**Crop-spraying multirotor drone: product brief**

**Who and why**
- Contractors and cooperatives spray small, wet or terraced plots where tractors can't go. Today they walk with knapsack sprayers.
- They need a remote-controlled electric multirotor that carries, sprays and lands on the field's edge.

**Work**
- Payload: 7 kg (7 litres) of spray mix.
- 20 minutes in the air per battery set, spraying a full tank, with a reserve left for landing.
- A full tank can be sprayed in 10 minutes or less, in fine drops, over a strip about 3 m wide.
- No dripping when spraying is off.

**Size and mass**
- Take-off mass below 25 kg, the limit of the operators' permit class.
- Stands ready to fly within a 3.1 m circle, rotors turning, on a farm track.
- At most 750 mm high, for a covered trailer.

**Safety and service**
- One motor failing with a full tank must still allow a controlled landing.
- Survives landing at 1 m/s sink with a full tank.
- The pilot can see which way it points.
- A crash-damaged section can be changed in the field with hand tools, without dismantling the rest.

**Environment**
- Outdoors: sun, dew, dust, and mist from its own spray.

**Must fit**
- The buyers' 22.2 V lithium packs: 38 × 42 × 152 mm, 4.5 Ah, 15C, 540 g each.

**Volume and cost**
- 60 a year.
- Factory cost at most $4,500 with one battery set; at most $6,000 for all tooling.
- Processes and suppliers are open.

# The design

## What 7 kg in the air costs

I start from a 12.6 kg budget for the dry machine without wiring. The pieces come to more, by estimate: hub and mast 1.6, arms 3.0, rotor drives 2.2, electronics 0.4, liquid system 1.5, landing gear 0.75, fasteners 0.65 and batteries 4.3, together 14.4 kg. With 1.1 kg of wiring and 7 kg of liquid I size for 22.5 kg, or 221 N.

The cases that matter are:
- hover with a full tank: 221 / 16 = 13.8 N a rotor;
- full thrust: an estimated 24 N a rotor, so 384 / 221 = 1.74 times the weight;
- landing at 1 m/s: ½ × 22.5 × 1² = 11 J.

## Choices that shape the machine

| Question | Chosen | Alternative and why it loses |
|---|---|---|
| Rotors | Sixteen 330 mm propellers, two on each of eight forked arms | Eight of 467 mm have the same disc area, but one stopped rotor takes 12.5% of the thrust instead of 6% |
| Pairing | Side by side | Stacked pairs halve the disc area; ideal power rises by up to √2 |
| Arm support | 22 × 0.8 tube with a stay to a mast | Without stays the tip bends about 85 mm at full thrust (48 N × 1,045³ / 3EI), against about 37; a 2 mm wall to cure it adds 183 g an arm, while a stay tube weighs 23 g, or by estimate about 75 g with its fittings and its share of the mast |
| Tubes | Aluminium 7075 | Carbon is lighter but dearer; the 25 kg limit leaves room for aluminium, so the cost aim decides |
| Drops | Spinning discs | Fine drops from pressure nozzles need small orifices, which clog |
| Leg spring | Hardened steel tube | σ²/2E is about 3.8 N mm/mm³ at 1,250 MPa, against 0.55 for 6061-T6 |

The propellers' centres stand 1,221 mm from the mast's axis. Neighbouring blade circles clear each other by about 90 mm between forks and 200 mm within one.

## Arms that stay straight

The hub is two 1.5 mm plates, 40 mm apart. Two slit clamps, centred 74 and 152 mm out, hold each arm and set its 4° rise.

A stay meets the arm 478 mm out. There, 48 N × 719 mm = 34.5 N m; over a section modulus of 272 mm³ that is 127 MPa, a quarter of 7075-T6's yield of about 500. Fatigue at the collar's edge and the pin holes has still to be worked out.

In flight the arms push up, so the stays are struts. Taken as pinned over its 489 mm span, a 10 × 0.6 tube buckles at π²EI/L² = 580 N, and its clamped ends raise that. The load is an estimated 365 N. The stay collars slide, so the motors can be levelled at assembly.

Each fork is two 1.2 mm plates around six clamps, with twelve bolts. Friction alone shouldn't set a rotor's tilt: a key screw clocks the arm in the hub, and spring pins clock the fork, branches and motor mounts.

## Torque and current

| Axis | Needs | Motor gives |
|---|---|---|
| Rotor, direct | 0.24 N m in a full hover (estimate); 0.24 × 1.74 = 0.42 at full thrust | 0.28 rated, 0.42 peak |
| Spray disc, direct | about 0.002 N m | 0.0022 rated, 0.013 peak |
| Pump | about 0.016 N m | 0.016 rated, 0.06 peak |

The rotor motor has nothing left at full thrust, which therefore lasts only moments. Two ball bearings carry each rotor shaft.

A full hover draws 126 A, or 16 A from each of eight packs. Full thrust takes 340 A, or 43 A a pack, under its 50 A fuse and its 67 A rating. Four packs stand on each side between the legs: 4 × 42 = 168 mm. The leg hoops are 189 mm apart, so a fifth pack doesn't fit.

## Liquid, from sump to disc

The tank's floor falls 6° to a sump. A dip tube with 0.4 mm strainer slots draws from it, so what passes also passes the 1 mm restrictors at the heads. A 1 litre/min diaphragm pump feeds a four-way manifold and three hoses inside the arms.

The heads hang under the left, right and tail arms, 850 mm out and inside the ring of rotors. The outer pair is 1,700 mm apart. In each head a sprung ball opens at 0.45 bar; the 0.2 m of liquid standing in the hose gives only 0.02 bar, so the head shuts when the pump stops.

## Sixty a year on a small tooling budget

Only the tank and the lid get forming tools. The other mechanical pieces come from sheet, tube, bar, wire and printing.

| Pieces | Material | Process, and what it asks |
|---|---|---|
| Hub, fork and motor plates, stay spider, propeller caps | 7075-T6 | Laser; flat, with pressed nuts where a thread would be too short |
| Arms, branches, mast, stays, drop rods | 7075-T6 tube | Sawn; holes drilled in jigs |
| Clamps, collars, leg hangers | 6061-T6 | Milled; one profile and straight holes |
| Mast foot, cap, hub sleeve, stay ends | 6061-T6 | Turned; the stay ends are then milled flat |
| Leg hoops | 42CrMo4 tube | Bent soft, hardened, zinc-coated |
| Skids | 6061-T6 tube | One bend each |
| Tank straps, battery carriers, pump bracket | 5052-H32 | Laser and bend |
| Tank | HDPE | Rotational moulding; 2.5 mm wall, large radii |
| Lid | ASA | Vacuum forming; sloping sides |
| Heads, side panels, skid tees, drop clamps | PA12 | Powder printing; seal seats reamed |
| Manifold, valve bodies and caps | Acetal | Milled or turned |
| Filler neck and cap | HDPE | Turned |
| Disc spindles, feed tubes, valve springs | Stainless steel | Turned; cut and threaded; coiled |
| Liners, pads, gasket | Foam | Laser |
| Skid sleeves | EPDM rubber | Tube, cut to length |
| Circuit boards | FR4 | Board line, then varnish |

Motors, propellers, speed controllers, pump, avionics, plugs, seals, hoses and fasteners are bought.

## Leads and hoses

Each arm has a 50 A fuse and one keyed plug under the lid, which also carries its throttle signal. Power leads run inside the arm, leave under the fork and plug into a speed controller tied below each branch. Bushes guard the leads at the arms' ends, edge strips at the fork slots, and grommets in the hub's round lead holes.

The compass sits on the mast's tip, away from the heavy currents. A lamp bar and strip at the tail head show the heading.

## Building and mending it

The hub is closed around its power board first. Each arm is completed and wired on the bench, slid into the hub, keyed, clamped and plugged in. Landing gear, mast, stays, liquid system and batteries follow; propellers go on before the packs.

To take an arm off, unscrew the lid and slide it up the mast, pull the arm's plug, cut the tie that holds its socket to the arm, undo the stay screw, key screw and four root nuts, and on three arms free the hose and head leads. The tail arm takes its lamps' leads along, so they end in a 2-pin plug at the spray regulator, small enough for the 9 mm notch over the inner clamp. A motor comes off with its plate.

A spray head comes off with its rod. Its 8 mm plug can't pass the drop clamp's 6 mm hole, so a 2 mm slot runs from that hole down through the socket and lets the 1.4 mm leads out one by one, with the plug on. Mist that enters by the slot runs out at the rod's foot, above the bung that seals the motor. At the tail the lamp bar and strip come off with the rod, once their own sealed plug is pulled and the bar's two screws are out.

## Check against the brief

| Target | Verdict |
|---|---|
| 7 litres | To be tested: an estimated 7.53 to the filler's lip. Sprayer tanks keep 5% free against spills, which asks for 7 × 1.05 = 7.35. A tank 6 mm shallower would hold only 7.04; the 6 mm add 815 cm² × 0.6 cm = 0.49. A moulded wall 0.5 mm too thick takes about 0.1 of the 0.18 to spare. The 7 litres are measured out before they are poured in |
| 20 minutes | Missed when spraying lasts the whole flight: 799 Wh × 0.8 / 2,100 W = 18 minutes. An estimated 20 if the tank is emptied first; to be tested. A fifth pack a side, between hoops set further apart, should give 999 Wh × 0.8 / 2,290 W = 21 minutes, with the power rising as the mean mass to the power 1.5. A full hover's 126 A, scaled the same way, give 2,170 W instead of 2,100, and ten packs then barely reach 20 minutes, so mass should come off too and it has to be flown; the hangers, bus boards and leads must be laid out anew for it, and at 23.6 kg the thrust and landing sums must be redone |
| Tank sprayed in 10 minutes | 7 minutes at the pump's rated flow; to be tested with the heads |
| Fine drops, 3 m strip | Doubtful: at 4,000 rpm the handbook's 3.8 / ω × √(σ / ρD) gives 0.28 to 0.41 mm, and fine spray ends near 0.24. The discs must turn faster, within their motors' torque; drops and strip are then to be tested |
| No drip | To be tested |
| Below 25 kg | 22.5 kg by estimate, or 23.6 with ten packs; to be weighed |
| 3.1 m circle | Met: 2 × (1,221 + 165) = 2,772 mm |
| 750 mm high | Met: 646 mm |
| One motor out | 15 × 24 / 221 = 1.63 times the weight remains, or 1.52 if a short blows the arm's fuse and stops both rotors. But others must slow to hold level and heading, which leaves about 1.48 and 1.23. With an arm out the busiest rotors need 0.42 / 1.23 = 0.34 N m to hover, against 0.28 rated; how long they stand that must be worked out, and control is to be tested |
| 1 m/s landing | Hoops elastic to an estimated 1.2 m/s; to be tested |
| Heading visible | To be tested |
| Field repair | Missed for the landing gear: it is glued into one piece, and its hanger screws lie just above the tank, so packs and tank come off first. The tees must unscrew, and the hangers be reachable with the tank in place. The rest is to be tested: arms, motors and heads come off singly, but some root nuts are reached through the narrow gaps over the tank and bus boards, and the slot for a head's leads weakens the drop clamp, whose strength is to be tested too |
| Outdoor use | To be tested |
| Buyers' packs | Met for eight: 4 × 42 = 168 mm, in carriers 177 mm wide inside; ten need the wider hoops |
| Cost and tooling | Not costed, which has to be done before release; aluminium tube, printed parts and only two forming tools serve them |

These weak spots stay open:
- The dry mass is over my budget, and flight time pays for it.
- Nothing blocks current between packs, so they must be charged and used as one set. A full pack can set an empty neighbour on fire, so each pack's line needs an ideal diode on its bus board; its heat has to be worked out at the fuse's 50 A, since seven packs carry 340 / 7 = 49 A each while an empty one idles. Slowing rotors can also send current back, which the diodes would bar from the packs, so it needs another way out.
- Both rotors of an arm share a fuse and a throttle signal; a fuse for each rotor would keep one short from stopping both.
- At 10° of pitch the pump draws air with an estimated 0.6 litres left; the sump needs a baffle or more depth.
- The printed skid tees brace the legs fore and aft; a drifting landing is their test, once their stress in it is worked out.

The model that follows still lacks the fifth pack a side, the ideal diodes and the other way out for the slowing rotors' current, and I won't release it without them, or with the points above open.

design.py (build123d, millimetres) builds the pieces and their assembly, and ends with product, the parts list, where each made piece names the folder of its shop programs. Its other words: bodies: what moves as one, the first standing still; joins: how the copies of a body hold; joints: a tree, each at 0 in the pose drawn; holds_by: the pair that keeps a setting, or hand, or load; stops: copies that meet at the end of a range; springs: their two ends; cables: drawn only; order: each copy with the way it comes from, and how far; show: about six seconds of the product at work; comes_out: pulls right out; carries: the load of its use; yearly: how many are made in a year; spec: the ratings, loads, sizes and flows of such a product; drives: what moves each axis; tools: tool points with their payload; balances: it walks, flies, swims or balances. Part 1 of 4:

FILE: design.py
"""Crop-spraying multirotor: eight forked arms, sixteen rotors, a 7 litre tank and three spinning-disc heads."""
import math

from build123d import *


# General
M3, M3_CLEAR, M4, M4_CLEAR, M5, M5_CLEAR = 3, 3.4, 4, 4.5, 5, 5.5
SLIT = 1
LEAD_IN = 0.3
SLOP_HOLE, TAB_CORNER = 4, 4  # M3 holes and free corners in bent sheet
POST_H = 10
BOARD_T = 1.6
PIN_D, PIN_L, PIN_ACCESS = 2, 4, 2.5  # ISO 8752 spring pins clock the clamps on their tubes
WASHER = (9, 3.2, 0.8)  # ISO 7093 M3

# Hub
ARMS = 8
ARM_PITCH = 360 / ARMS
DIHEDRAL = 4
HUB_Z = 340  # middle of the gap between the plates
HUB_GAP = 40
PLATE_T = 1.5
LOWER_Z = HUB_Z - HUB_GAP / 2 - PLATE_T  # undersides of the two plates
UPPER_Z = HUB_Z + HUB_GAP / 2
DECK_Z = UPPER_Z + PLATE_T
LOWER_FLAT, UPPER_FLAT, HUB_CORNER = 163, 168, 30
ROOT_X = (74, 152)
ROOT_MID = sum(ROOT_X) / 2
ROOT_T, ROOT_NOTCH_W, ROOT_RING, ROOT_NOTCH_R = 8, 21, 2.5, 3.5
ROOT_DROP = (ROOT_MID - ROOT_X[0]) * math.tan(math.radians(DIHEDRAL))
KEY_HOLE, KEY_SCREW_L = 3.1, 10  # a screw through the deck enters each arm, and sets its angle and length
WINDOW = ((84, 23), (141, 46))  # corners of the deck's window over each arm
WINDOW_R = 8
HOSE_HOLE_X, HOSE_HOLE_D = 50, 20  # four holes for the hoses, which also drain the hub
FLOOR_HOLE_D, NOSE_HOLE = 14, (18, 122)  # grommets in the closed floor; pump leads and aerials pass the one at the nose
GROMMET_LIP = (1.5, 2)
PANEL_FLAT, PANEL_W, PANEL_DEEP, PANEL_WALL, PANEL_R, PANEL_EDGE = 154, 103, 13, 1.5, 9, 6
TAB_Y, TAB_W, TAB_T, TAB_X, TAB_PLAY = 30, 10, 2, 3, 0.4
LID_FLATS, LID_H, LID_T, LID_CORNER, LID_EDGE, LID_HOLE = (166, 140), 31.2, 1.5, 40, 16, 32
LID_THINNING = 0.8  # what forming leaves of the sheet on the slopes
LID_POST_R, LID_POST_H = 112, 30  # the lid rests on its posts, and its rim just clears the deck
LID_TOP = DECK_Z + LID_POST_H + LID_T
CLINCH_HOLE = 4.2

# Arms and forks
ARM_D, ARM_WALL, ARM_X = 22, 0.8, (66, 965)
BRANCH_D, BRANCH_WALL, BRANCH_X = 20, 0.6, (22, 383)
APEX_X, FORK_ANGLE, MOTOR_X = 975, 50, 346
CLAMP_T, CLAMP_H, CLAMP_R = 7, 26, 1.5
BOLT_OUT, BOLT_EDGE = 3.5, 3.3  # from the tube to a clamp's bolt, and on to its side
ARM_BOLT_Y, BRANCH_BOLT_Y = ARM_D / 2 + BOLT_OUT, BRANCH_D / 2 + BOLT_OUT
ARM_CLAMP_X, BRANCH_CLAMP_X = (924, 958), (36, 72)
FORK_T, FORK_HALF, FORK_END, FORK_CROTCH = 1.2, 19, 6, 38
FORK_SLOT_X, FORK_SLOT, FORK_HOLE_D = 6, (30, 22), 20
TIE_X = 730
PLUG_H, PLUG_DEEP, PLUG_GRIP = 4, 10, 0.08  # the ribs are drawn as they sit in the tube
BUSH_FLANGE, BUSH_DEEP, BUSH_BORE = 1.5, 6, 19.2  # guards the leads at both ends of an arm
STRIP_WALL, STRIP_LIP = 0.8, 1.5  # guards them at the fork's slot
XT60, XT60_NOSE, XT60_PINS = (8.1, 15.5, 16), (6, 13.3, 8), 7.2  # XT60I in-line plug and socket, with a signal pin
ARM_PLUG_X, ARM_PLUG_GRIP = 104, 12  # where the two meet, on top of the arm

# Rotors
MOTOR_CLAMP_X, MOTOR_CLAMP_H = 28, 25
MOTOR_PLATE_T, MOTOR_PLATE_END, MOTOR_PLATE_HALF, MOTOR_OPENING = 2, 5, 18.5, 9
MOTOR_HOLES = [(12.5, 0), (-12.5, 0), (0, 9.5), (0, -9.5)]  # outrunner base: four M3 on 25 and 19
BELL_D, MOTOR_H, BASE_D, BASE_H, BELL_TOP, SEAT_D = 41, 24, 36, 4, 21.5, 18
STATOR_D, STACK, STATOR_Z, SLOTS, POLES, AIR_GAP = 35, 10, 11.5, 12, 14, 0.3
SHAFT_D, STUD_H, STEM_D = 4, 12, 13
BEARING_D, BEARING_H, BEARING_Z = 9, 4, (1.5, 14)  # 684ZZ
PROP_HUB_D, PROP_HUB_H, PROP_SCREW_X = 22, 5, 6
BLADE = [(8, 15, 4, 0), (22, 18, 3.8, 14), (42, 27, 3, 26), (65, 32, 2.5, 19), (95, 29, 2, 13), (125, 23, 1.6, 10), (150, 15, 1.2, 8.5), (165, 6, 0.8, 7.5)]  # radius, chord, thickness, twist
PROP_CAP_D, PROP_CAP_T = 19, 2
PROP_ANGLES = [35, 160, 150, 155, 100, 110, 115, 150, 120, 20, 15, 35, 35, 55, 0, 30]
ESC_X, ESC, ESC_TIE_X = 128, (52, 24, 9), 14
XT30, XT30_NOSE, PHASE_D, PHASE_PITCH, LEAD_TIE_X = (5.2, 13.6, 9), (4, 12, 5), 2, 2.2, 240  # XT30 2+2 plug; the motor's leads

# Mast and stays
MAST_D, MAST_WALL, SPIDER_Z = 20, 1, 594
SPIGOT_D = MAST_D - 2 * MAST_WALL - 0.1
FOOT_D, FOOT_H, FOOT_SOCKET, FOOT_PILOT, FOOT_TAPER = 27, 64, 44, 8, (23, 6)
MAST_Z = DECK_Z + FOOT_H - FOOT_SOCKET
SPIDER_T, SPIDER_R, SPIDER_LOBE, SPIDER_HUB_D = 3, 31, 11, 42
FOOT_LEAD, FOOT_BUSH = (8, 12), (6.2, 5)  # hole for the compass's lead and its height; bore and length of the bush in it
SLEEVE_FLOOR = 4
CAP_D, CAP_H, CAP_SPIGOT, CAP_FLOOR, CAP_BORE = 27, 26, 11, 8, 19
CAP_LEAD, CAP_SCREW_Z, CAP_SCREW_L = (3, 6.3), 22, 4  # the lead's hole and its radius; a set screw on the unit's flat
CAP_TOP = SPIDER_Z + SPIDER_T + CAP_H
GNSS_H, GNSS_TOP_D, GNSS_STEP, GNSS_SPIGOT, GNSS_FLAT = 23, 22, (6, 12), 7.5, 9  # the mast's tip holds the satellite aerial and the compass
ROD_L, ROD_OUT = 305, 9  # tie rod through hub and mast
STAY_D, STAY_WALL = 10, 0.6  # a strut in flight: it takes up to 365 N, buckles at 890, and rings above the rotors' speed
END_D, END_BORE, END_SOCKET = 13, 10.1, 14
TOP_END_Z, LOW_END_Z, LOW_END_CUT = (-7, 28), (-5, 26), 8.5
COLLAR_X, COLLAR_D, COLLAR_T, COLLAR_FILLET = 478, 27, 10, 2.2
LUG_T, LUG_Z, EAR_Y, EAR_Z, COLLAR_END = 4, 25, (-6.5, 4), -17.5, 5

# Landing gear and batteries
TRACK, SKID_Z, SPLAY, HOOP_Y, HOOP_Z, HOOP_R = 322, 8.5, 3.5, 94.5, 302, 40
LEG_D, LEG_WALL, LEG_START, SKID_WALL = 10, 1, 6.5, 1  # the hoops are the springs: hardened steel, elastic to 1.2 m/s with a full tank
SKID_Y, SKID_RISE, SKID_TIP, SKID_R = (-250, 185), 20, 48, 50
TEE_D, TEE_L, TEE_H, TEE_BORE = 14, 30, 32, 10.4
TEE_ROOT = 28  # the leg's socket flares along the skid, since the tees brace the gear fore and aft
SLEEVE_D, SLEEVE_L = 2 * SKID_Z, 26
HANGER_X, HANGER_T, HANGER_W, HANGER_BOLT_Y, HANGER_CAP_H, PAD_H = 55, 12, 26, 9, 8, 5
PACK, PACKS, PACK_OUT, PACK_Z, PACK_R = (38, 42, 152), 4, 5, 129, 3
CARRIER_T, CARRIER_R, CARRIER_TOP, WING_OUT = 1.2, 1.5, 248, 8
CARRIER_BOLT_Z, LEG_HOLE = (142, 237), 3.2
CARRIER_WINDOW, CARRIER_WINDOW_Y = (40, 84, 8), (-50, 0, 50)
LINER_T, FLOOR_LINER, BACK_LINER, BACK_LINER_Y = 2, (34, 164), (8, 110), (-74, -25, 25, 74)
GUARD, GUARD_HOLE = (14, 14, 4), 7  # keeps the packs off the bolts' heads
BAND_Z, BAND_W, BAND_T, BAND_WINDOW = (161, 212), 20, 1.2, (6, 24)
AERIAL_D, AERIAL_TIE_Z = 1.2, 115  # the receiver's two aerials end on the front legs, below tank and packs

# Tank, pump and hoses
TANK_W, TANK_L, TANK_H, TANK_TOP, TANK_WALL = 208, 416, 114, 290.5, 2.5  # 7 litres, with over 5% free below the filler's lip
TANK_Z = TANK_TOP - TANK_H
TANK_CORNER, TANK_SHOULDER, TANK_BILGE = 50, 35, 20
FLOOR_FLAT, FLOOR_FALL, FLOOR_R = 68, 6, 200  # from both ends the floor falls to a sump
SUMP_MOUTH, SUMP_FLOOR, SUMP_DEEP, SUMP_R = (100, 70), (76, 46), 6, 22
STRAP_Y, STRAP_W, STRAP_T, STRAP_R, STRAP_BOLT_X, STRAP_END = 48, 20, 1.5, 2, 118, 7
STRAP_PLAY, STRAP_LINER, STRAP_LINER_ROOM = 2, (18, 6), 4  # side play, and firm foam that takes up the moulding's tolerance
STRAP_LINER_WRAP = 60  # degrees round each bilge, where the strap is stiff and lifts the tank against its pads
FILLER_TILT, FILLER_SINK, FILLER_HOLE = 40, 12, 38
NECK_FLANGE, NECK_BORE, NECK_H, NECK_RELIEF = (50, 3), 33, 20, (39, 7)
NECK_THREAD, NECK_PITCH = 42, 2
LID_CAP_D, LID_CAP_Z, LID_CAP_RELIEF, GASKET_T, VENT_D, VENT_TAIL = 50, (5, 26), (42.6, 4), 2, 5, 7
FLUTES, FLUTE_D, FLUTE_DEEP, FLUTE_L = 12, 8, 1.5, 14
OUTLET_AT, OUTLET_HOLE, OUTLET_STEM, OUTLET_RISE, OUTLET_GAP = (-24, 15), 12, 8.6, 11, 2  # a dip tube from the tank's top ends just over the sump's floor
OUTLET_DEEP = TANK_H + SUMP_DEEP - TANK_WALL - OUTLET_GAP
STRAINER_SLOTS, STRAINER_SLOT = 16, 0.4  # finer than the restrictors and the gap round the valve balls
BRACKET_Y, BRACKET_W, BRACKET_BOTTOM, BRACKET_BOLT = (141, 214), 76, 232, (30, 148)
BRACKET_NOTCH, BRACKET_WINDOW = (42, 159), (12, 204, 302)
PUMP_Z, PUMP_HEAD, PUMP_HEAD_L, PUMP_FOOT, PUMP_MOTOR, PUMP_HOLES = 262, 34, 42, 5, (28, 47), [(9, 22), (-9, -22)]
PUMP_X = OUTLET_AT[0] / 2  # its inlet lies in line with the tank's outlet, and its outlet with the manifold
PUMP_Y = BRACKET_Y[1] + STRAP_T + PUMP_FOOT + PUMP_HEAD / 2
MANIFOLD_W, MANIFOLD_H, MANIFOLD_R, MANIFOLD_BOLT, PORT_DEEP, WATERWAY = 30, 12, 3, 10, 7, 4.2
MANIFOLD_Z = LOWER_Z - POST_H - MANIFOLD_H / 2
HOSE_D, HOSE_BORE, BARB_D, BARB_L, BARB_BORE, BARB_HEX = 6, 4, 4.8, 14, 2.5, (8, 4)
HOSE_IN_ARM, HOSE_BESIDE_ROD, CLIP_AT = -6.5, 13, 6

# Spray heads; heights are from the tip of the disc
HEAD_ARMS, HEAD_X, HEAD_Z = (0, 4, 6), 850, 120
DROP_D, DROP_WALL, DROP_Z, DROP_TOP, DROP_BOLT, DROP_SOCKET, DROP_TIE_Z = 12, 0.8, 76, 25, 38, (20, 48), 332
DROP_RING, DROP_EAR, DROP_WINDOW, DROP_SLOT = (29, 20), (10, 23.5), (6, 18), 2
DROP_PIN_L, DROP_PIN_IN = 6, 1.3
BUNG_L, BUNG_GRIP, DISC_LEAD_D, DISC_LEAD_PITCH = 4.5, 0.8, 1.4, 2.4  # seals the motor's leads at the head, and guards them at the drop clamp
HEAD_PLUG_D, HEAD_PLUG_L, HEAD_PLUG_NOSE, HEAD_PLUG_X, HEAD_PLUG_TURN = 8, 13, (5.5, 6), 890, 50
CASING = [(17, 20.5), (19.5, 22), (19.5, 26), (15, 39), (15, 93)]  # radius, height
CASING_TOP, CASING_BOLT_Z, CASING_BORE, CASING_PAD = CASING[-1][1], 84, 24.6, (9, 15.2)
HEAD_CAP = [(15, 93), (14.5, 97), (9, 103)]
HEAD_RING, HEAD_GROOVE = (20, 2.5), (20.7, 69.6, 73)  # O-ring between cap and casing; its groove's root, bottom and top
WEEP_D, DRAIN_D, DRAIN_X, DRAIN_Z = 2.5, 3, -11.5, 30.5  # the rod's socket and the motor's pocket both drain
SPIN_MOTOR_Z, SPIN_MOTOR, SPIN_BOSS, SPIN_SHAFT = 33, (24.2, 18.3, 30.8), (8, 2), (2, 10)  # size 280
SEAL, SEAL_Z, SEAL_GRIP = (5, 11, 3), 25, 0.2  # the seat is reamed 11 H8, and the seal carries its own oversize
CUSHION, CUSHION_ROOM = (24, 3, 3), 2  # a foam ring over the motor, and its height when squeezed
VALVE_RING = (7, 1.5)
DISC_D, DISC_H, DISC_WALL, DISC_TEETH, DISC_GROOVE = 36, 19, 1.5, 48, 0.5
DISC_FLOOR, DISC_HUB, SPINDLE_Z, SPINDLE_TAP = 1.65, (8, 9), (5, 30.5), 6.5
SPINDLE_FLATS, SPINDLE_FLAT_L, SPINDLE_FLAT_Z = 4, 4, 17.5  # a thin 4 mm spanner, between cup and casing, holds the spindle against the disc's screw
FEED_TILT, FEED_Z = 35, 3  # the feed's axis crosses the head's here; the sizes below run along it
VALVE_TOP, VALVE_PROUD = 96, 0.3  # the cap seats on the valve, not on the printed lobe
LOBE = [(7.5, 68), (15, 84), (15, VALVE_TOP - VALVE_PROUD)]
BRIDGE, BRIDGE_T = [(12, 61), (41, 65), (50, 89), (37, 95), (12, 92)], 14
VALVE_TIP, VALVE_D, VALVE_FLANGE, VALVE_CHAMBER, VALVE_RECESS = (6, 44), 9, (14, 4), (5, 14), (10.2, 1.15)
FEED_TUBE, FEED_TUBE_Z, FEED_THREAD = (M3, 1), (19, 51), 7  # screwed in with sealant, tight against the end of its thread
VALVE_CAP, VALVE_CAP_BOSS, VALVE_SCREW_Y, VALVE_SCREW_L, VALVE_PILOT = (30, 6), (9, 12), 10.5, 16, (2.3, 12)
BALL_D, SPRING_D, SPRING_WIRE, VALVE_LIFT = 4, 3.8, 0.3, 1.5
BALL_Z = VALVE_TOP - math.sqrt(BALL_D**2 - BARB_BORE**2) / 2
SPRING_Z = VALVE_TOP - VALVE_CHAMBER[1]
SPRING_L = BALL_Z - math.sqrt(BALL_D**2 - (SPRING_D - 2 * SPRING_WIRE) ** 2) / 2 - SPRING_Z

# Tail lamps, which show the pilot the heading: a bar across the tail head's rod, and a strip down it
LAMP_BAR, LAMP_BAR_DROP, LAMP_PAD, LAMP_SCREW_Y, LAMP_SCREW_L = (6, 210, 10), 32, (-13, -5, 25), 9, 13
LAMP_STRIP, LAMP_STRIP_Z, LAMP_PITCH = (2, 8, 100), 228, 12.5
LAMP_PLUG_X = 812  # the lamps unplug on the hub's side of the drop clamp

# Boards and avionics
VOLTS, HOVER_AMPS = 22.2, 126  # with a full tank
POWER_FLAT, POWER_HOLE_D, POWER_PAD_R, POWER_PAD_Y, POWER_INLET_R = 50, 24, 44, 5.5, 42
POWER_Z = LOWER_Z + PLATE_T + POST_H
POWER_POSTS = [(42 * math.cos(math.radians(a)), 42 * math.sin(math.radians(a))) for a in (67.5, 112.5, 247.5, 292.5)]
POWER_AUX = [(24, 5), (-24, -5)]  # plus pads for the two regulators; the minus pads mirror them
BUS_X, BUS_L, BUS_T, BUS_POST_H, BUS_PAD = (124, 168), 166, 2, 15, (130, 16)
BUS_POSTS = [(142, 48), (142, -48), (128, 78), (128, -78), (163, 0)]
BUS_Z = LOWER_Z - BUS_POST_H - BUS_T
SOCKET_X, SOCKET_Y = 148, (-68, -28, 28, 68)  # the pins; the mouths face outward, under the hub's edge
XT90, XT90_NOSE, XT90_PINS, XT90_HOLE = (10.5, 20.8, 27), (8.3, 18.6, 11), 10.9, 3.8  # XT90PW board socket and XT90-S anti-spark plug
XT90_BACK, XT90_GRIP = 2.5, 18
SPRAY_BOARD, SPRAY_Y, SPRAY_POSTS = (64, 38), -37, [(x, y) for x in (-28, 28) for y in (-15, 15)]
SPRAY_PLUGS = {"supply": (-18, 14), "signal": (8, 14), "pump": (-19, -14), "disc 1": (-8.5, -14), "disc 2": (2, -14), "disc 3": (12.5, -14)}
CONTROLLER, CONTROLLER_Y, FOAM_T = (52, 34, 15), 36, 4
REGULATOR, REGULATOR_X = (20, 34, 10), 46
RECEIVER, RECEIVER_R = (40, 22, 12), 110

ON_FLOOR = (Align.CENTER, Align.CENTER, Align.MIN)
HANGING = (Align.CENTER, Align.CENTER, Align.MAX)
SIDES = (-1, 1)
FLIP, HEAD_TO_Y, HEAD_FROM_Y, ALONG_X = Rot(180, 0, 0), Rot(-90, 0, 0), Rot(90, 0, 0), Rot(0, 90, 0)


def at(place, x=0, y=0, z=0):
    """A point of a local frame, in the product's."""
    return tuple(round(v, 3) for v in (place * Pos(x, y, z)).position)


def way(place, x=0, y=0, z=0):
    """A direction of a local frame, in the product's."""
    return [round(v, 5) for v in ((place * Pos(x, y, z)).position - place.position).normalized()]


# Frames: x runs outward along each tube
SECTOR = [Rot(0, 0, k * ARM_PITCH) for k in range(ARMS)]
BETWEEN = [Rot(0, 0, (k + 0.5) * ARM_PITCH) for k in range(ARMS)]
ARM = [s * Pos(ROOT_MID, 0, HUB_Z) * Rot(0, -DIHEDRAL, 0) * Pos(-ROOT_MID, 0, 0) for s in SECTOR]
BRANCH = [a * Pos(APEX_X, 0, 0) * Rot(0, 0, s * FORK_ANGLE) for a in ARM for s in SIDES]
MOTOR = [b * Pos(MOTOR_X, 0, MOTOR_CLAMP_H / 2 + MOTOR_PLATE_T) for b in BRANCH]
BELL = [m * Rot(0, 0, a - (i // 2 * ARM_PITCH + SIDES[i % 2] * FORK_ANGLE)) for i, (m, a) in enumerate(zip(MOTOR, PROP_ANGLES))]
HAND = [1 if i // 2 % 2 == 0 else -1 for i in range(len(MOTOR))]  # 1: anticlockwise from above
FLANK = [Rot(0, 0, a) for a in (0, 180)]
LEG = [f * Pos(TRACK / 2, 0, SKID_Z) * Rot(0, -SPLAY, 0) for f in FLANK]
HANGER = [Pos(sx * HANGER_X, sy * HOOP_Y, HOOP_Z) for sy in SIDES for sx in SIDES]
HEAD = [SECTOR[k] * Pos(HEAD_X, 0, HEAD_Z) for k in HEAD_ARMS]
FEED_AXIS = Pos(0, 0, FEED_Z) * Rot(0, FEED_TILT, 0)
FEED = [h * FEED_AXIS for h in HEAD]
DROP_AXIS_Z = HUB_Z + (HEAD_X - ROOT_MID) * math.tan(math.radians(DIHEDRAL))
DROP = [SECTOR[k] * Pos(HEAD_X, 0, DROP_AXIS_Z) for k in HEAD_ARMS]
DROP_L = round(DROP_AXIS_Z - DROP_TOP - HEAD_Z - DROP_Z, 1)
DROP_PIN_X = ROOT_MID + (HEAD_X - ROOT_MID) / math.cos(math.radians(DIHEDRAL))  # along the arm
KEY_X = ROOT_MID + (ROOT_X[1] - ROOT_MID) / math.cos(math.radians(DIHEDRAL)) + (ARM_D - ARM_WALL) / 2 * math.tan(math.radians(DIHEDRAL))
FILLER = Pos(0, TANK_SHOULDER - TANK_L / 2, TANK_TOP - TANK_SHOULDER) * Rot(FILLER_TILT, 0, 0) * Pos(0, 0, TANK_SHOULDER - FILLER_SINK)
PUMP = Pos(PUMP_X, PUMP_Y, PUMP_Z)
OUTLET = Pos(*OUTLET_AT, TANK_TOP)
PORT = [Rot(0, 0, a) * Pos(MANIFOLD_W / 2, 0, MANIFOLD_Z) * ALONG_X for a in (0, 90, 180, 270)]
STAY_FOOT = Vector(at(ARM[0], COLLAR_X, 0, LUG_Z))
STAY_SPAN = (STAY_FOOT - Vector(SPIDER_R, 0, SPIDER_Z)).length
STAY_SLOPE = math.degrees(math.atan2(SPIDER_Z - STAY_FOOT.Z, STAY_FOOT.X - SPIDER_R))
STAY_L = round(STAY_SPAN - TOP_END_Z[1] - LOW_END_Z[1] + 2 * END_SOCKET) - 2
STAY = [s * Pos(SPIDER_R, 0, SPIDER_Z) * Rot(0, 90 + STAY_SLOPE, 0) * Rot(0, 0, 180) for s in SECTOR]  # z runs down the stay
TOP_END_FLAT = Rot(0, 90 + STAY_SLOPE, 0)  # z is square to the flat that lies under the spider


def turned(profile):
    """A solid of revolution about z from (radius, z) corners."""
    with BuildPart() as part:
        with BuildSketch(Plane.XZ):
            Polygon(*profile, align=None)
        revolve(axis=Axis.Z)
    return part.part


def tube(d, wall, length):
    with BuildPart() as part:
        with BuildSketch():
            Circle(d / 2)
            Circle(d / 2 - wall, mode=Mode.SUBTRACT)
        extrude(amount=length)
    return part.part


def bent_tube(corners, radius, d, wall):
    with BuildPart() as part:
        with BuildLine() as path:
            FilletPolyline(*corners, radius=radius)
        with BuildSketch(Plane(corners[0], z_dir=Vector(corners[1]) - Vector(corners[0]))):
            Circle(d / 2)
            Circle(d / 2 - wall, mode=Mode.SUBTRACT)
        sweep(path=path.wire())
    return part.part


# ---------------------------------------------------------------- hub

def hub_outline(flat):
    """What both hub plates share: the octagon, the clamp bolts and the panels' slots."""
    with BuildSketch() as outline:
        RegularPolygon(flat, ARMS, major_radius=False)
        fillet(outline.vertices(), HUB_CORNER)
        with Locations(*SECTOR), Locations(*[(x, s * ARM_BOLT_Y) for x in ROOT_X for s in SIDES]):
            Circle(M3_CLEAR / 2, mode=Mode.SUBTRACT)
        with Locations(*BETWEEN):
            with Locations(*[(PANEL_FLAT + TAB_X, s * TAB_Y) for s in SIDES]):
                RectangleRounded(TAB_T + TAB_PLAY, TAB_W + 2 * TAB_PLAY, TAB_PLAY, mode=Mode.SUBTRACT)
    return outline.sketch


STRAP_BOLTS = [(sx * STRAP_BOLT_X, sy * STRAP_Y) for sy in SIDES for sx in SIDES] + [(s * BRACKET_BOLT[0], BRACKET_BOLT[1]) for s in SIDES]
HANGER_BOLTS = [at(h, y=s * HANGER_BOLT_Y)[:2] for h in HANGER for s in SIDES]
CLINCHES = STRAP_BOLTS + HANGER_BOLTS
MANIFOLD_BOLTS = [(s * MANIFOLD_BOLT, s * MANIFOLD_BOLT) for s in SIDES]
BUS_BOLTS = [at(f, x, y)[:2] for f in FLANK for x, y in BUS_POSTS]
SPRAY_BOLTS = [(x, y + SPRAY_Y) for x, y in SPRAY_POSTS]
LID_BOLTS = [at(b, LID_POST_R)[:2] for b in BETWEEN[::2]]
KEY_BOLTS = [at(s, ROOT_X[1])[:2] for s in SECTOR]
FLOOR_HOLES = [at(f, BUS_PAD[0], s * BUS_PAD[1])[:2] for f in FLANK for s in SIDES] + [NOSE_HOLE]


def make_lower_plate():
    with BuildPart() as plate:
        with BuildSketch():
            add(hub_outline(LOWER_FLAT))
            Circle(M5_CLEAR / 2, mode=Mode.SUBTRACT)
            with PolarLocations(HOSE_HOLE_X, len(PORT)):
                Circle(HOSE_HOLE_D / 2, mode=Mode.SUBTRACT)
            with Locations(*FLOOR_HOLES):
                Circle(FLOOR_HOLE_D / 2, mode=Mode.SUBTRACT)
            with Locations(*MANIFOLD_BOLTS, *BUS_BOLTS, *POWER_POSTS):
                Circle(M3_CLEAR / 2, mode=Mode.SUBTRACT)
            with Locations(*CLINCHES):
                Circle(CLINCH_HOLE / 2, mode=Mode.SUBTRACT)
        extrude(amount=PLATE_T)
    return plate.part


DECK_HOLES = [(s * REGULATOR_X, 30) for s in SIDES]  # leads from the power board to the avionics
DECK_HOLE_D = 14


def make_upper_plate():
    (x0, y0), (x1, y1) = WINDOW
    with BuildSketch() as window:
        Polygon((x0, -y0), (x1, -y1), (x1, y1), (x0, y0), align=None)
        fillet(window.vertices(), WINDOW_R)
    with BuildPart() as plate:
        with BuildSketch():
            add(hub_outline(UPPER_FLAT))
            with Locations(*SECTOR):
                add(window.sketch, mode=Mode.SUBTRACT)
            Circle(SPIGOT_D / 2 + 0.15, mode=Mode.SUBTRACT)
            with Locations(*SPRAY_BOLTS, *LID_BOLTS, *KEY_BOLTS):
                Circle(M3_CLEAR / 2, mode=Mode.SUBTRACT)
            with Locations(*DECK_HOLES):
                Circle(DECK_HOLE_D / 2, mode=Mode.SUBTRACT)
        extrude(amount=PLATE_T)
    return plate.part


def grommet(hole, bore):
    with BuildPart() as ring:
        with Locations((0, 0, GROMMET_LIP[1] / 2), (0, 0, -PLATE_T - GROMMET_LIP[1] / 2)):
            Cylinder(hole / 2 + GROMMET_LIP[0], GROMMET_LIP[1])
        fillet(ring.edges(), 0.8)
        Cylinder(hole / 2, PLATE_T, align=HANGING)
        Cylinder(bore / 2, hole, mode=Mode.SUBTRACT)
    return ring.part


def make_deck_grommet():
    return grommet(DECK_HOLE_D, DECK_HOLE_D - 4)


def make_floor_grommet():
    return grommet(FLOOR_HOLE_D, FLOOR_HOLE_D - 4)


def make_lid_grommet():  # grips the mast's foot, and keeps rain off the avionics
    return grommet(LID_HOLE, FOOT_D - 0.5)


def clamp_outline(tube_d, high):
    with BuildSketch() as outline:
        RectangleRounded(tube_d + 2 * (BOLT_OUT + BOLT_EDGE), high, CLAMP_R)
    return outline.sketch


def root_outline(notch_w=ROOT_NOTCH_W):
    with BuildSketch() as outline:
        add(clamp_outline(ARM_D, HUB_GAP))
        with Locations((0, ARM_D / 2 + ROOT_RING + HUB_GAP / 2 - ROOT_DROP)):  # the arm's leads pass here
            RectangleRounded(notch_w, HUB_GAP, ROOT_NOTCH_R, mode=Mode.SUBTRACT)
    return outline.sketch


def clamp(outline, thick, tube_d, drop=0, tilt=0, tapped=False, key=PIN_D, key_side=ON_FLOOR):
    """A slit tube clamp: the tube runs along x, one of the two upright bolts that mount it draws the slit shut, and the hole between them clocks it."""
    bolt_y = tube_d / 2 + BOLT_OUT
    with BuildPart() as block:
        with BuildSketch(Plane.YZ):
            add(outline)
        extrude(amount=thick / 2, both=True)
        with Locations(Pos(0, 0, -drop) * Rot(0, 90 - tilt, 0)):
            Cylinder(tube_d / 2, 2 * thick, mode=Mode.SUBTRACT)
        if not tilt:
            chamfer(block.edges().filter_by(GeomType.CIRCLE).filter_by(lambda e: e.radius > CLAMP_R + 1), LEAD_IN)
        with Locations((0, tube_d / 2, -drop)):
            Box(2 * thick, tube_d, SLIT, mode=Mode.SUBTRACT)
        with Locations(*[(0, s * bolt_y, -drop) for s in SIDES]):
            Cylinder(M3_CLEAR / 2, HUB_GAP, align=ON_FLOOR, mode=Mode.SUBTRACT)
            Cylinder((M3 if tapped else M3_CLEAR) / 2, HUB_GAP, align=HANGING, mode=Mode.SUBTRACT)
        Cylinder(key / 2, HUB_GAP, align=key_side, mode=Mode.SUBTRACT)
    return block.part


def make_root_clamp():
    """The inner clamp of an arm; turned over, it is the outer one, and the pair sets the dihedral."""
    return clamp(root_outline(), ROOT_T, ARM_D, ROOT_DROP, DIHEDRAL, key=M3, key_side=HANGING)


def make_side_panel():
    """A bulged tray, open toward the hub, whose four tabs stand in slots of the two plates."""
    high = HUB_GAP - TAB_PLAY
    with BuildPart() as panel:
        for wall, mode in ((0, Mode.ADD), (PANEL_WALL, Mode.SUBTRACT)):
            with BuildPart(mode=mode) as pillow:
                with BuildSketch(Plane.YZ):
                    RectangleRounded(PANEL_W - 2 * wall, high - 2 * wall, PANEL_R - wall)
                extrude(amount=PANEL_DEEP - wall)
                fillet(pillow.faces().sort_by(Axis.X)[-1].edges(), PANEL_EDGE - wall)
        with Locations(*[(TAB_X, sy * TAB_Y, sz * HUB_GAP / 2) for sy in SIDES for sz in SIDES]):
            Box(TAB_T, TAB_W, 2 * PLATE_T - TAB_PLAY)
    return panel.part


def lid_body(wall=0, bottom=0):
    lean = math.atan2(LID_FLATS[0] - LID_FLATS[1], LID_H)
    foot = LID_FLATS[0] - LID_THINNING * wall / math.cos(lean)
    with BuildPart() as body:
        for z in (bottom, LID_H - wall):
            with BuildSketch(Plane.XY.offset(z)):
                RegularPolygon(foot - z * math.tan(lean), ARMS, major_radius=False)
        loft(ruled=True)
        fillet(body.edges().filter_by(lambda e: 1 < e.center().Z < LID_H - wall - 1), LID_CORNER - wall)
        fillet(body.faces().sort_by(Axis.Z)[-1].edges(), LID_EDGE - wall)
    return body.part


def make_lid():
    with BuildPart() as lid:
        add(lid_body())
        add(lid_body(LID_T), mode=Mode.SUBTRACT)
        with Locations((0, 0, LID_H)):
            Hole(LID_HOLE / 2)
        with Locations(*[(x, y, LID_H) for x, y in LID_BOLTS]):
            Hole(M3_CLEAR / 2)
    return lid.part


# ---------------------------------------------------------------- arms and rotors

MOTOR_PIN_X = MOTOR_X - MOTOR_CLAMP_X
ARM_HOLES = [(KEY_X - ARM_X[0], -1, KEY_HOLE), (DROP_PIN_X - ARM_X[0], 1, PIN_D), (ARM_CLAMP_X[0] - ARM_X[0], -1, PIN_D)]  # along the tube, side (-x is up), size
BRANCH_HOLES = [(x - BRANCH_X[0], -1, PIN_D) for x in (BRANCH_CLAMP_X[1], MOTOR_PIN_X)]


def keyed_tube(d, wall, ends, holes):
    """A tube whose holes are drilled in one jig, so that what is pinned to it lies in one plane."""
    with BuildPart() as part:
        add(tube(d, wall, ends[1] - ends[0]))
        for z, side, size in holes:
            with Locations(Pos(0, 0, z) * Rot(0, side * 90, 0)):
                Cylinder(size / 2, d, align=ON_FLOOR, mode=Mode.SUBTRACT)
    return part.part


def make_arm():
    return keyed_tube(ARM_D, ARM_WALL, ARM_X, ARM_HOLES)


def open_bush(hole, bore, deep, flange):
    r, inside = hole / 2, bore / 2
    return turned([(inside, -deep), (r - 0.3, -deep), (r + PLUG_GRIP / 2, 2 - deep), (r, 0), (flange / 2, 0), (flange / 2, BUSH_FLANGE), (inside + 0.6, BUSH_FLANGE), (inside, BUSH_FLANGE - 0.6)])


def make_arm_bush():
    return open_bush(ARM_D - 2 * ARM_WALL, BUSH_BORE, BUSH_DEEP, ARM_D)


def make_branch():
    return keyed_tube(BRANCH_D, BRANCH_WALL, BRANCH_X, BRANCH_HOLES)


def make_arm_clamp():
    return clamp(clamp_outline(ARM_D, CLAMP_H), CLAMP_T, ARM_D)


def make_branch_clamp():
    return clamp(clamp_outline(BRANCH_D, CLAMP_H), CLAMP_T, BRANCH_D)


def make_motor_clamp():
    return clamp(clamp_outline(BRANCH_D, MOTOR_CLAMP_H), CLAMP_T, BRANCH_D, tapped=True)


PRONG = [Rot(0, 0, s * FORK_ANGLE) for s in SIDES]
FORK_BOLTS = [(x - APEX_X, s * ARM_BOLT_Y) for x in ARM_CLAMP_X for s in SIDES] + [at(p, x, s * BRANCH_BOLT_Y)[:2] for p in PRONG for x in BRANCH_CLAMP_X for s in SIDES]
FORK_PINS = [(ARM_CLAMP_X[0] - APEX_X, 0)] + [at(p, BRANCH_CLAMP_X[1])[:2] for p in PRONG]


def make_fork_plate():
    """Built round the fork's apex."""
    back, front = ARM_CLAMP_X[0] - APEX_X - FORK_END, BRANCH_CLAMP_X[1] + FORK_END
    half = [(back, FORK_HALF), (ARM_CLAMP_X[1] - APEX_X, FORK_HALF), at(PRONG[1], front, FORK_HALF)[:2], at(PRONG[1], front, -FORK_HALF)[:2]]
    with BuildPart() as plate:
        with BuildSketch() as outline:
            Polygon(*[(x, -y) for x, y in half], (FORK_CROTCH, 0), *half[::-1], align=None)
            fillet(outline.vertices(), 4)
            with Locations((FORK_SLOT_X, 0)):  # wires and hose leave the arm here
                RectangleRounded(*FORK_SLOT, WINDOW_R, mode=Mode.SUBTRACT)
            with Locations((sum(ARM_CLAMP_X) / 2 - APEX_X, 0), *[at(p, sum(BRANCH_CLAMP_X) / 2) for p in PRONG]):
                Circle(FORK_HOLE_D / 2, mode=Mode.SUBTRACT)
            with Locations(*FORK_BOLTS):
                Circle(M3_CLEAR / 2, mode=Mode.SUBTRACT)
            with Locations(*FORK_PINS):
                Circle(PIN_ACCESS / 2, mode=Mode.SUBTRACT)
        extrude(amount=FORK_T)
    return plate.part


def make_edge_strip():  # a channel round the slot of the lower fork plate
    with BuildPart() as strip:
        for z, high, grow in ((-STRIP_WALL, STRIP_WALL, STRIP_LIP), (0, FORK_T, 0), (FORK_T, STRIP_WALL, STRIP_LIP)):
            with BuildSketch(Plane.XY.offset(z)):
                for out, mode in ((grow, Mode.ADD), (-STRIP_WALL, Mode.SUBTRACT)):
                    RectangleRounded(FORK_SLOT[0] + 2 * out, FORK_SLOT[1] + 2 * out, WINDOW_R + out, mode=mode)
            extrude(amount=high)
    return strip.part


MOTOR_CLAMP_BOLTS = [(sx * MOTOR_CLAMP_X, sy * BRANCH_BOLT_Y) for sx in SIDES for sy in SIDES]


def make_motor_plate():
    with BuildPart() as plate:
        with BuildSketch():
            RectangleRounded(2 * (MOTOR_CLAMP_X + MOTOR_PLATE_END), 2 * MOTOR_PLATE_HALF, 4)
            Circle(MOTOR_OPENING / 2, mode=Mode.SUBTRACT)
            with Locations(*MOTOR_HOLES, *MOTOR_CLAMP_BOLTS):
                Circle(M3_CLEAR / 2, mode=Mode.SUBTRACT)
            with Locations(*[(s * 22, 0) for s in SIDES]):
                SlotOverall(18, 8, rotation=90, mode=Mode.SUBTRACT)
            with GridLocations(24, 22, 2, 2):  # cooling air
                Circle(4, mode=Mode.SUBTRACT)
        extrude(amount=MOTOR_PLATE_T)
    return plate.part


def make_motor_base():
    with BuildPart() as base:
        with BuildSketch():
            Circle(BASE_D / 2)
            with PolarLocations(BASE_D / 2 - 5, 4, 45):
                Circle(3.5, mode=Mode.SUBTRACT)
            with Locations(*MOTOR_HOLES):
                Circle(M3 / 2, mode=Mode.SUBTRACT)
        extrude(amount=BASE_H)
        Cylinder(STEM_D / 2, BEARING_Z[1] + BEARING_H, align=ON_FLOOR)
        Cylinder(BEARING_D / 2 - 1, MOTOR_H, align=ON_FLOOR, mode=Mode.SUBTRACT)
        Cylinder(BEARING_D / 2, BEARING_Z[0] + BEARING_H, align=ON_FLOOR, mode=Mode.SUBTRACT)
        with Locations((0, 0, BEARING_Z[1])):
            Cylinder(BEARING_D / 2, BEARING_H, align=ON_FLOOR, mode=Mode.SUBTRACT)
    return base.part


def make_motor_stator():
    with BuildPart() as stator:
        with Locations((0, 0, STATOR_Z)):
            Cylinder(STATOR_D / 2, STACK)
            Cylinder(STATOR_D / 2 - 1.5, STACK + 3)  # the coils stand out above and below
            Cylinder(STEM_D / 2, MOTOR_H, mode=Mode.SUBTRACT)
            with PolarLocations(STATOR_D / 2, SLOTS):
                Box(STATOR_D / 2, 1.4, MOTOR_H, mode=Mode.SUBTRACT)
    return stator.part


def make_motor_bearing():
    return tube(BEARING_D, (BEARING_D - SHAFT_D) / 2 - 0.02, BEARING_H)


def make_motor_bell():
    rim, roof = BASE_H + 0.5, BELL_TOP - 2
    with BuildPart() as bell:
        with BuildSketch(Plane.XY.offset(rim)):
            Circle(BELL_D / 2)
            RegularPolygon(STATOR_D / 2 + AIR_GAP, POLES, major_radius=False, mode=Mode.SUBTRACT)  # the magnets' faces
        extrude(amount=roof - rim)
        with BuildSketch(Plane.XY.offset(roof)):
            Circle(BELL_D / 2)
            with PolarLocations((SEAT_D + STATOR_D) / 4, 6):
                Circle(3.8, mode=Mode.SUBTRACT)
        extrude(amount=BELL_TOP - roof)
        chamfer(bell.edges().group_by(Axis.Z)[-1].sort_by(SortBy.LENGTH)[-1], 1)
        with Locations((0, 0, MOTOR_H)):
            Cylinder(SEAT_D / 2, MOTOR_H - roof, align=HANGING)
        with Locations(*[(s * PROP_SCREW_X, 0, MOTOR_H) for s in SIDES]):
            Cylinder(M3 / 2, 4, align=HANGING, mode=Mode.SUBTRACT)
        with Locations((0, 0, MOTOR_H + STUD_H)):
            Cylinder(SHAFT_D / 2, MOTOR_H + STUD_H - 0.3, align=HANGING)
        with Locations((0, 0, roof)):  # shoulder on the upper bearing
            Cylinder(SHAFT_D / 2 + 0.7, roof - BEARING_Z[1] - BEARING_H - 0.05, align=HANGING)
        with Locations((0, 0, BEARING_Z[0] - 0.05)):  # circlip under the lower one
            Cylinder(SHAFT_D / 2 + 1, 0.6, align=HANGING)
    return bell.part


def make_propeller_cw():
    with BuildPart() as blade:
        for radius, chord, thick, twist in BLADE:
            with BuildSketch(Plane.YZ.offset(radius)):
                with Locations((0, PROP_HUB_H / 2 + radius / 50)):  # the blades cone upward
                    Ellipse(chord / 2, thick / 2, rotation=-twist)
        loft()
    with BuildPart() as prop:
        Cylinder(PROP_HUB_D / 2, PROP_HUB_H, align=ON_FLOOR)
        with PolarLocations(0, 2):
            add(blade.part)
        with Locations((0, 0, PROP_HUB_H)):
            Hole(SHAFT_D / 2 + 0.02)
        with Locations(*[(s * PROP_SCREW_X, 0, PROP_HUB_H) for s in SIDES]):
            Hole(M3 / 2 + 0.1)
    return prop.part


def make_propeller_ccw():
    return mirror(make_propeller_cw(), about=Plane.XZ)


def make_propeller_cap():
    with BuildPart() as cap:
        with BuildSketch():
            Circle(PROP_CAP_D / 2)
            Circle(SHAFT_D / 2 + 0.15, mode=Mode.SUBTRACT)
            with PolarLocations(PROP_SCREW_X, 2):
                Circle(M3_CLEAR / 2, mode=Mode.SUBTRACT)
        extrude(amount=PROP_CAP_T)
    return cap.part


def plug_outline(size):
    with BuildSketch() as outline:
        Rectangle(*size[:2])
        chamfer(outline.vertices().group_by(Axis.Y)[0], size[0] / 3)  # keys the plug
    return outline.sketch


def keyed_plug(size, nose, grip):
    with BuildPart() as plug:
        extrude(plug_outline(size), amount=grip)
        extrude(plug_outline(nose), amount=-nose[2])
    return plug.part


ESC_INLET = Pos(-ESC[0] / 2, 0, -ESC[2] / 2) * Rot(0, -90, 0)  # z points out of the socket


def make_speed_controller():
    with BuildPart() as esc:
        Box(*ESC, align=HANGING)
        fillet(esc.edges().filter_by(Axis.X), 2)
        extrude(ESC_INLET * plug_outline(XT30_NOSE), amount=-XT30_NOSE[2], mode=Mode.SUBTRACT)
    return esc.part


def make_controller_plug():
    return keyed_plug(XT30, XT30_NOSE, XT30[2])


def keyed_socket(size, nose):
    """Its mouth lies on z = 0, and looks up."""
    with BuildPart() as socket:
        extrude(plug_outline(size), amount=-size[2])
        extrude(plug_outline(nose), amount=-nose[2], mode=Mode.SUBTRACT)
    return socket.part


def make_arm_plug():
    return keyed_plug(XT60, XT60_NOSE, ARM_PLUG_GRIP)


def make_arm_socket():
    return keyed_socket(XT60, XT60_NOSE)


def cable_tie(d, width, low=None, tail=0):
    """A tie round a tube along x, and round a rounded box (half width, top, bottom, radius) under it; its head hangs below."""
    r, strap = d / 2, 1.2
    bottom = low[2] if low else r

    def bundle(grow):
        with BuildSketch() as shape:
            Circle(r + grow)
            if low:
                half, top, _, corner = low
                reach = half - corner
                lean = math.atan2(reach, top + corner) - math.asin((r - corner) / math.hypot(reach, top + corner))
                side = [((r + grow) * math.cos(lean), (r + grow) * math.sin(lean)), (reach + (corner + grow) * math.cos(lean), -top - corner + (corner + grow) * math.sin(lean))]
                Polygon(*[(-y, z) for y, z in side], *side[::-1], align=None)
                with Locations((0, -(top + bottom) / 2)):
                    RectangleRounded(2 * (half + grow), bottom - top + 2 * grow, corner + grow - 0.01)
        return shape.sketch

    loop = bundle(strap) - bundle(0)
    with BuildPart() as tie:
        with BuildSketch(Plane.YZ):
            add(loop)
        extrude(amount=width / 2, both=True)
        with Locations((0, 0, -bottom - strap / 2)):
            Box(width + 2.4, 6, 4.5, align=HANGING)
            if tail:
                Box(width, strap, tail, align=HANGING)
    return tie.part


def make_controller_tie():
    return cable_tie(BRANCH_D, 3.6, (ESC[1] / 2, BRANCH_D / 2, BRANCH_D / 2 + ESC[2], 2))


def make_lead_tie():
    return cable_tie(BRANCH_D, 2.5, (PHASE_PITCH + PHASE_D / 2, BRANCH_D / 2, BRANCH_D / 2 + PHASE_PITCH, PHASE_D / 2))


def make_arm_tie():
    return cable_tie(ARM_D, 7.6, tail=14)


def make_hose_tie():
    return cable_tie(DROP_D, 2.5, (HOSE_D / 2, HOSE_BESIDE_ROD - HOSE_D / 2, HOSE_BESIDE_ROD + HOSE_D / 2, HOSE_D / 2))


def round_tie(d, load_d):
    """A small tie round a tube and something round that lies against it."""
    return cable_tie(d, 2.5, (load_d / 2, d / 2, d / 2 + load_d, load_d / 2))


def make_socket_tie():
    return cable_tie(ARM_D, 2.5, (XT60[1] / 2, ARM_D / 2, ARM_D / 2 + XT60[0], 0.3))


def make_plug_tie():
    return round_tie(ARM_D, HEAD_PLUG_D)


def make_aerial_tie():
    return round_tie(LEG_D, AERIAL_D + 0.2)


def tube_plug(d, bore):
    with BuildPart() as plug:
        Cylinder(d / 2, PLUG_H, align=ON_FLOOR)
        fillet(plug.edges().sort_by(Axis.Z)[-1], PLUG_H * 0.6)
        Cylinder(bore / 2 - 0.5, PLUG_DEEP, align=HANGING)
        chamfer(plug.edges().sort_by(Axis.Z)[0], 0.4)
        with Locations(*[(0, 0, -PLUG_DEEP * n / 4) for n in (1, 2, 3)]):  # thin ribs that give in the tube
            Cylinder((bore + PLUG_GRIP) / 2, 0.8)
        Cylinder(bore / 2 - 1.7, PLUG_DEEP, align=HANGING, mode=Mode.SUBTRACT)
    return plug.part


def make_branch_plug():
    return tube_plug(BRANCH_D, BRANCH_D - 2 * BRANCH_WALL)


def make_skid_plug():
    return tube_plug(LEG_D + 1, LEG_D - 2 * SKID_WALL)


# ---------------------------------------------------------------- mast and stays

def make_mast():
    return tube(MAST_D, MAST_WALL, SPIDER_Z - MAST_Z)


SLEEVE_INSIDE = [(MAST_D / 2 - MAST_WALL + LEAD_IN, HUB_GAP), (MAST_D / 2 - MAST_WALL, HUB_GAP - LEAD_IN), (MAST_D / 2 - MAST_WALL, SLEEVE_FLOOR), (M5_CLEAR / 2, SLEEVE_FLOOR), (M5_CLEAR / 2, 0)]


def make_hub_sleeve():  # a cup: its floor backs the tie rod's washer, and its wall carries the pull up to the deck
    return turned([(MAST_D / 2, 0), (MAST_D / 2, HUB_GAP), *SLEEVE_INSIDE])


FOOT_BORE = MAST_D + 0.1
FOOT_OUTSIDE = [(SPIGOT_D / 2 - 0.5, -FOOT_PILOT), (SPIGOT_D / 2, 0.5 - FOOT_PILOT), (SPIGOT_D / 2, 0), (FOOT_D / 2, 0), (FOOT_D / 2, FOOT_H - FOOT_TAPER[1]), (FOOT_TAPER[0] / 2, FOOT_H)]
FOOT_INSIDE = [(FOOT_BORE / 2 + 0.5, FOOT_H), (FOOT_BORE / 2, FOOT_H - 0.5), (FOOT_BORE / 2, FOOT_H - FOOT_SOCKET), (7, FOOT_H - FOOT_SOCKET), (7, -FOOT_PILOT)]


def make_mast_foot():
    with BuildPart() as foot:
        add(turned(FOOT_OUTSIDE + FOOT_INSIDE))
        with Locations(Pos(0, 0, FOOT_LEAD[1]) * ALONG_X):
            Cylinder(FOOT_LEAD[0] / 2, FOOT_D, align=HANGING, mode=Mode.SUBTRACT)
    return foot.part


def make_foot_bush():
    return open_bush(FOOT_LEAD[0], *FOOT_BUSH, FOOT_LEAD[0] + 2)


CAP_OUTSIDE = [(SPIGOT_D / 2 - 0.5, -CAP_SPIGOT), (SPIGOT_D / 2, 0.5 - CAP_SPIGOT), (SPIGOT_D / 2, 0), (CAP_D / 2, 0), (CAP_D / 2, CAP_H - LEAD_IN), (CAP_D / 2 - LEAD_IN, CAP_H)]
CAP_INSIDE = [(CAP_BORE / 2 + 0.4, CAP_H), (CAP_BORE / 2, CAP_H - 0.4), (CAP_BORE / 2, CAP_FLOOR), (M5_CLEAR / 2, CAP_FLOOR), (M5_CLEAR / 2, -CAP_SPIGOT)]


def make_mast_cap():
    with BuildPart() as cap:
        add(turned(CAP_OUTSIDE + CAP_INSIDE))
        with Locations((-CAP_LEAD[1], 0, CAP_FLOOR)):
            Cylinder(CAP_LEAD[0] / 2, CAP_FLOOR + CAP_SPIGOT, align=HANGING, mode=Mode.SUBTRACT)
        with Locations(Pos(0, 0, CAP_SCREW_Z) * HEAD_TO_Y):
            Cylinder(M3 / 2, CAP_D, align=ON_FLOOR, mode=Mode.SUBTRACT)
    return cap.part


def make_satellite_unit():
    """Helix aerial, receiver and compass in one sealed case; the flat on its spigot points to the nose."""
    r, top, spigot = CAP_D / 2, GNSS_TOP_D / 2, CAP_BORE / 2 - 0.05
    with BuildPart() as unit:
        add(turned([(0, -GNSS_SPIGOT), (spigot - 0.4, -GNSS_SPIGOT), (spigot, 0.4 - GNSS_SPIGOT), (spigot, 0), (r, 0), (r, GNSS_STEP[0]), (top, GNSS_STEP[1]), (top, GNSS_H), (0, GNSS_H)]))
        fillet(unit.edges().sort_by(Axis.Z)[-1], 3)
        with Locations((0, GNSS_FLAT, 0)):
            Box(CAP_D, CAP_D, GNSS_SPIGOT, align=(Align.CENTER, Align.MIN, Align.MAX), mode=Mode.SUBTRACT)
    return unit.part

def make_stay_spider():
    with BuildPart() as spider:
        with BuildSketch() as outline:
            Circle(SPIDER_HUB_D / 2)
            with PolarLocations(SPIDER_R / 2, ARMS):
                SlotCenterToCenter(SPIDER_R, SPIDER_LOBE)
            fillet(outline.vertices().filter_by(lambda v: abs(math.hypot(v.X, v.Y) - SPIDER_HUB_D / 2) < 0.01), 2)
            Circle(SPIGOT_D / 2 + 0.15, mode=Mode.SUBTRACT)
            with PolarLocations(SPIDER_R, ARMS):
                Circle(M4_CLEAR / 2, mode=Mode.SUBTRACT)
        extrude(amount=SPIDER_T)
    return spider.part


def make_stay():
    return tube(STAY_D, STAY_WALL, STAY_L)


def stay_end_blank(z0, z1):
    r, bore = END_D / 2, END_BORE / 2
    return turned([(0, z0), (r - 0.5, z0), (r, z0 + 0.5), (r, z1 - 0.5), (r - 0.5, z1), (bore + LEAD_IN, z1), (bore, z1 - LEAD_IN), (bore, z1 - END_SOCKET), (0, z1 - END_SOCKET)])


def make_upper_stay_end():
    with BuildPart() as end:
        add(stay_end_blank(*TOP_END_Z))
        with Locations(TOP_END_FLAT):
            Box(4 * END_D, 4 * END_D, END_D, align=ON_FLOOR, mode=Mode.SUBTRACT)
            Cylinder(M4 / 2, END_D, align=HANGING, mode=Mode.SUBTRACT)
    return end.part


def make_lower_stay_end():
    with BuildPart() as end:
        add(stay_end_blank(*LOW_END_Z))
        with Locations((0, 0, LOW_END_CUT)):
            Box(2 * END_D, END_D, 2 * LOW_END_CUT, align=(Align.CENTER, Align.MAX, Align.MAX), mode=Mode.SUBTRACT)
        with Locations(HEAD_TO_Y):
            Cylinder(M4 / 2, END_D, align=ON_FLOOR, mode=Mode.SUBTRACT)
    return end.part


def collar_outline():
    with BuildSketch() as outline:
        Circle(COLLAR_D / 2)
        Rectangle(LUG_T, LUG_Z + COLLAR_END, align=(Align.MAX, Align.MIN))
        with Locations((EAR_Y[0], 0)):
            Rectangle(EAR_Y[1] - EAR_Y[0], COLLAR_END - EAR_Z, align=(Align.MIN, Align.MAX))
        fillet(outline.vertices().filter_by(lambda v: abs(math.hypot(v.X, v.Y) - COLLAR_D / 2) < 0.01 and abs(v.Y) > 1), COLLAR_FILLET)
    return outline.sketch


def make_stay_collar():
    with BuildPart() as collar:
        with BuildSketch(Plane.YZ):
            add(collar_outline())
            Circle(ARM_D / 2, mode=Mode.SUBTRACT)
        extrude(amount=COLLAR_T / 2, both=True)
        chamfer(collar.edges().filter_by(GeomType.CIRCLE).filter_by(lambda e: abs(e.radius - ARM_D / 2) < 0.01), LEAD_IN)
        Box(2 * COLLAR_T, SLIT, COLLAR_D, align=HANGING, mode=Mode.SUBTRACT)
        with Locations(Pos(0, 0, LUG_Z) * HEAD_TO_Y):
            Cylinder(M4_CLEAR / 2, COLLAR_D, mode=Mode.SUBTRACT)
        with Locations(Pos(0, 0, EAR_Z) * HEAD_TO_Y):
            Cylinder(M3_CLEAR / 2, COLLAR_T, align=ON_FLOOR, mode=Mode.SUBTRACT)
            Cylinder(M3 / 2, COLLAR_T, align=HANGING, mode=Mode.SUBTRACT)
    return collar.part


# ---------------------------------------------------------------- landing gear and batteries

LEG_L = (HOOP_Z - SKID_Z) / math.cos(math.radians(SPLAY))
HOOP_PATH = [at(LEG[0], z=LEG_START), at(LEG[0], z=LEG_L), at(LEG[1], z=LEG_L), at(LEG[1], z=LEG_START)]
SKID_PATH = [(0, SKID_Y[0], 0), (0, SKID_Y[1], 0), at(Pos(0, SKID_Y[1], 0) * Rot(SKID_RISE, 0, 0), y=SKID_TIP)]


def make_leg_hoop():
    with BuildPart() as hoop:
        add(bent_tube(HOOP_PATH, HOOP_R, LEG_D, LEG_WALL))
        with Locations(*[leg * Pos(0, 0, z) * HEAD_TO_Y for leg in LEG for z in CARRIER_BOLT_Z]):
            Cylinder(LEG_HOLE / 2, 2 * LEG_D, mode=Mode.SUBTRACT)
    return hoop.part


def make_skid():
    return bent_tube(SKID_PATH, SKID_R, LEG_D, SKID_WALL)


def make_skid_tee():
    socket = TEE_D / 2 - 0.1
    with BuildPart() as tee:
        Cylinder(TEE_D / 2, TEE_L, rotation=(90, 0, 0))
        with BuildSketch():
            Ellipse(TEE_ROOT / 2, socket, rotation=90)
        with BuildSketch(Plane.XY.offset(TEE_H).rotated((0, 0, 90))):
            Circle(socket)
        loft(ruled=True)
        Cylinder(TEE_BORE / 2, TEE_L, rotation=(90, 0, 0), mode=Mode.SUBTRACT)
        with Locations((0, 0, LEG_START)):
            Cylinder(TEE_BORE / 2, TEE_H, align=ON_FLOOR, mode=Mode.SUBTRACT)
        chamfer(tee.edges().filter_by(GeomType.CIRCLE).filter_by(lambda e: abs(e.radius - TEE_BORE / 2) < 0.01 and abs(e.arc_center.Z - LEG_START) > 0.1), 0.4)
    return tee.part


def make_skid_sleeve():
    return tube(SLEEVE_D, (SLEEVE_D - LEG_D) / 2 + 0.2, SLEEVE_L)


def hanger_outline(z0, z1):
    with BuildSketch() as outline:
        with Locations((0, z0)):
            Rectangle(HANGER_W, z1 - z0, align=(Align.CENTER, Align.MIN))
        Circle(LEG_D / 2, mode=Mode.SUBTRACT)
    return outline.sketch


SADDLE_Z, HANGER_CAP_Z = (SLIT / 2, LOWER_Z - HOOP_Z), (-HANGER_CAP_H, -SLIT / 2)


def hanger(heights):
    with BuildPart() as block:
        with BuildSketch(Plane.YZ):
            add(hanger_outline(*heights))
        extrude(amount=HANGER_T / 2, both=True)
        with Locations(*[(0, s * HANGER_BOLT_Y, heights[1]) for s in SIDES]):
            Hole(M3_CLEAR / 2)
    return block.part


def make_hanger_saddle():
    return hanger(SADDLE_Z)


def make_hanger_cap():
    return hanger(HANGER_CAP_Z)


def make_tank_pad():  # the straps press the tank 1.5 into it
    return turned([(0, 0), (5, 0), (4.2, -PAD_H), (0, -PAD_H)])


CARRIER_BACK, CARRIER_FLOOR = PACK_OUT - PACK[0] - LINER_T, PACK_Z - LINER_T  # inside faces
CARRIER_HALF = HOOP_Y - LEG_D / 2  # outside of the wings
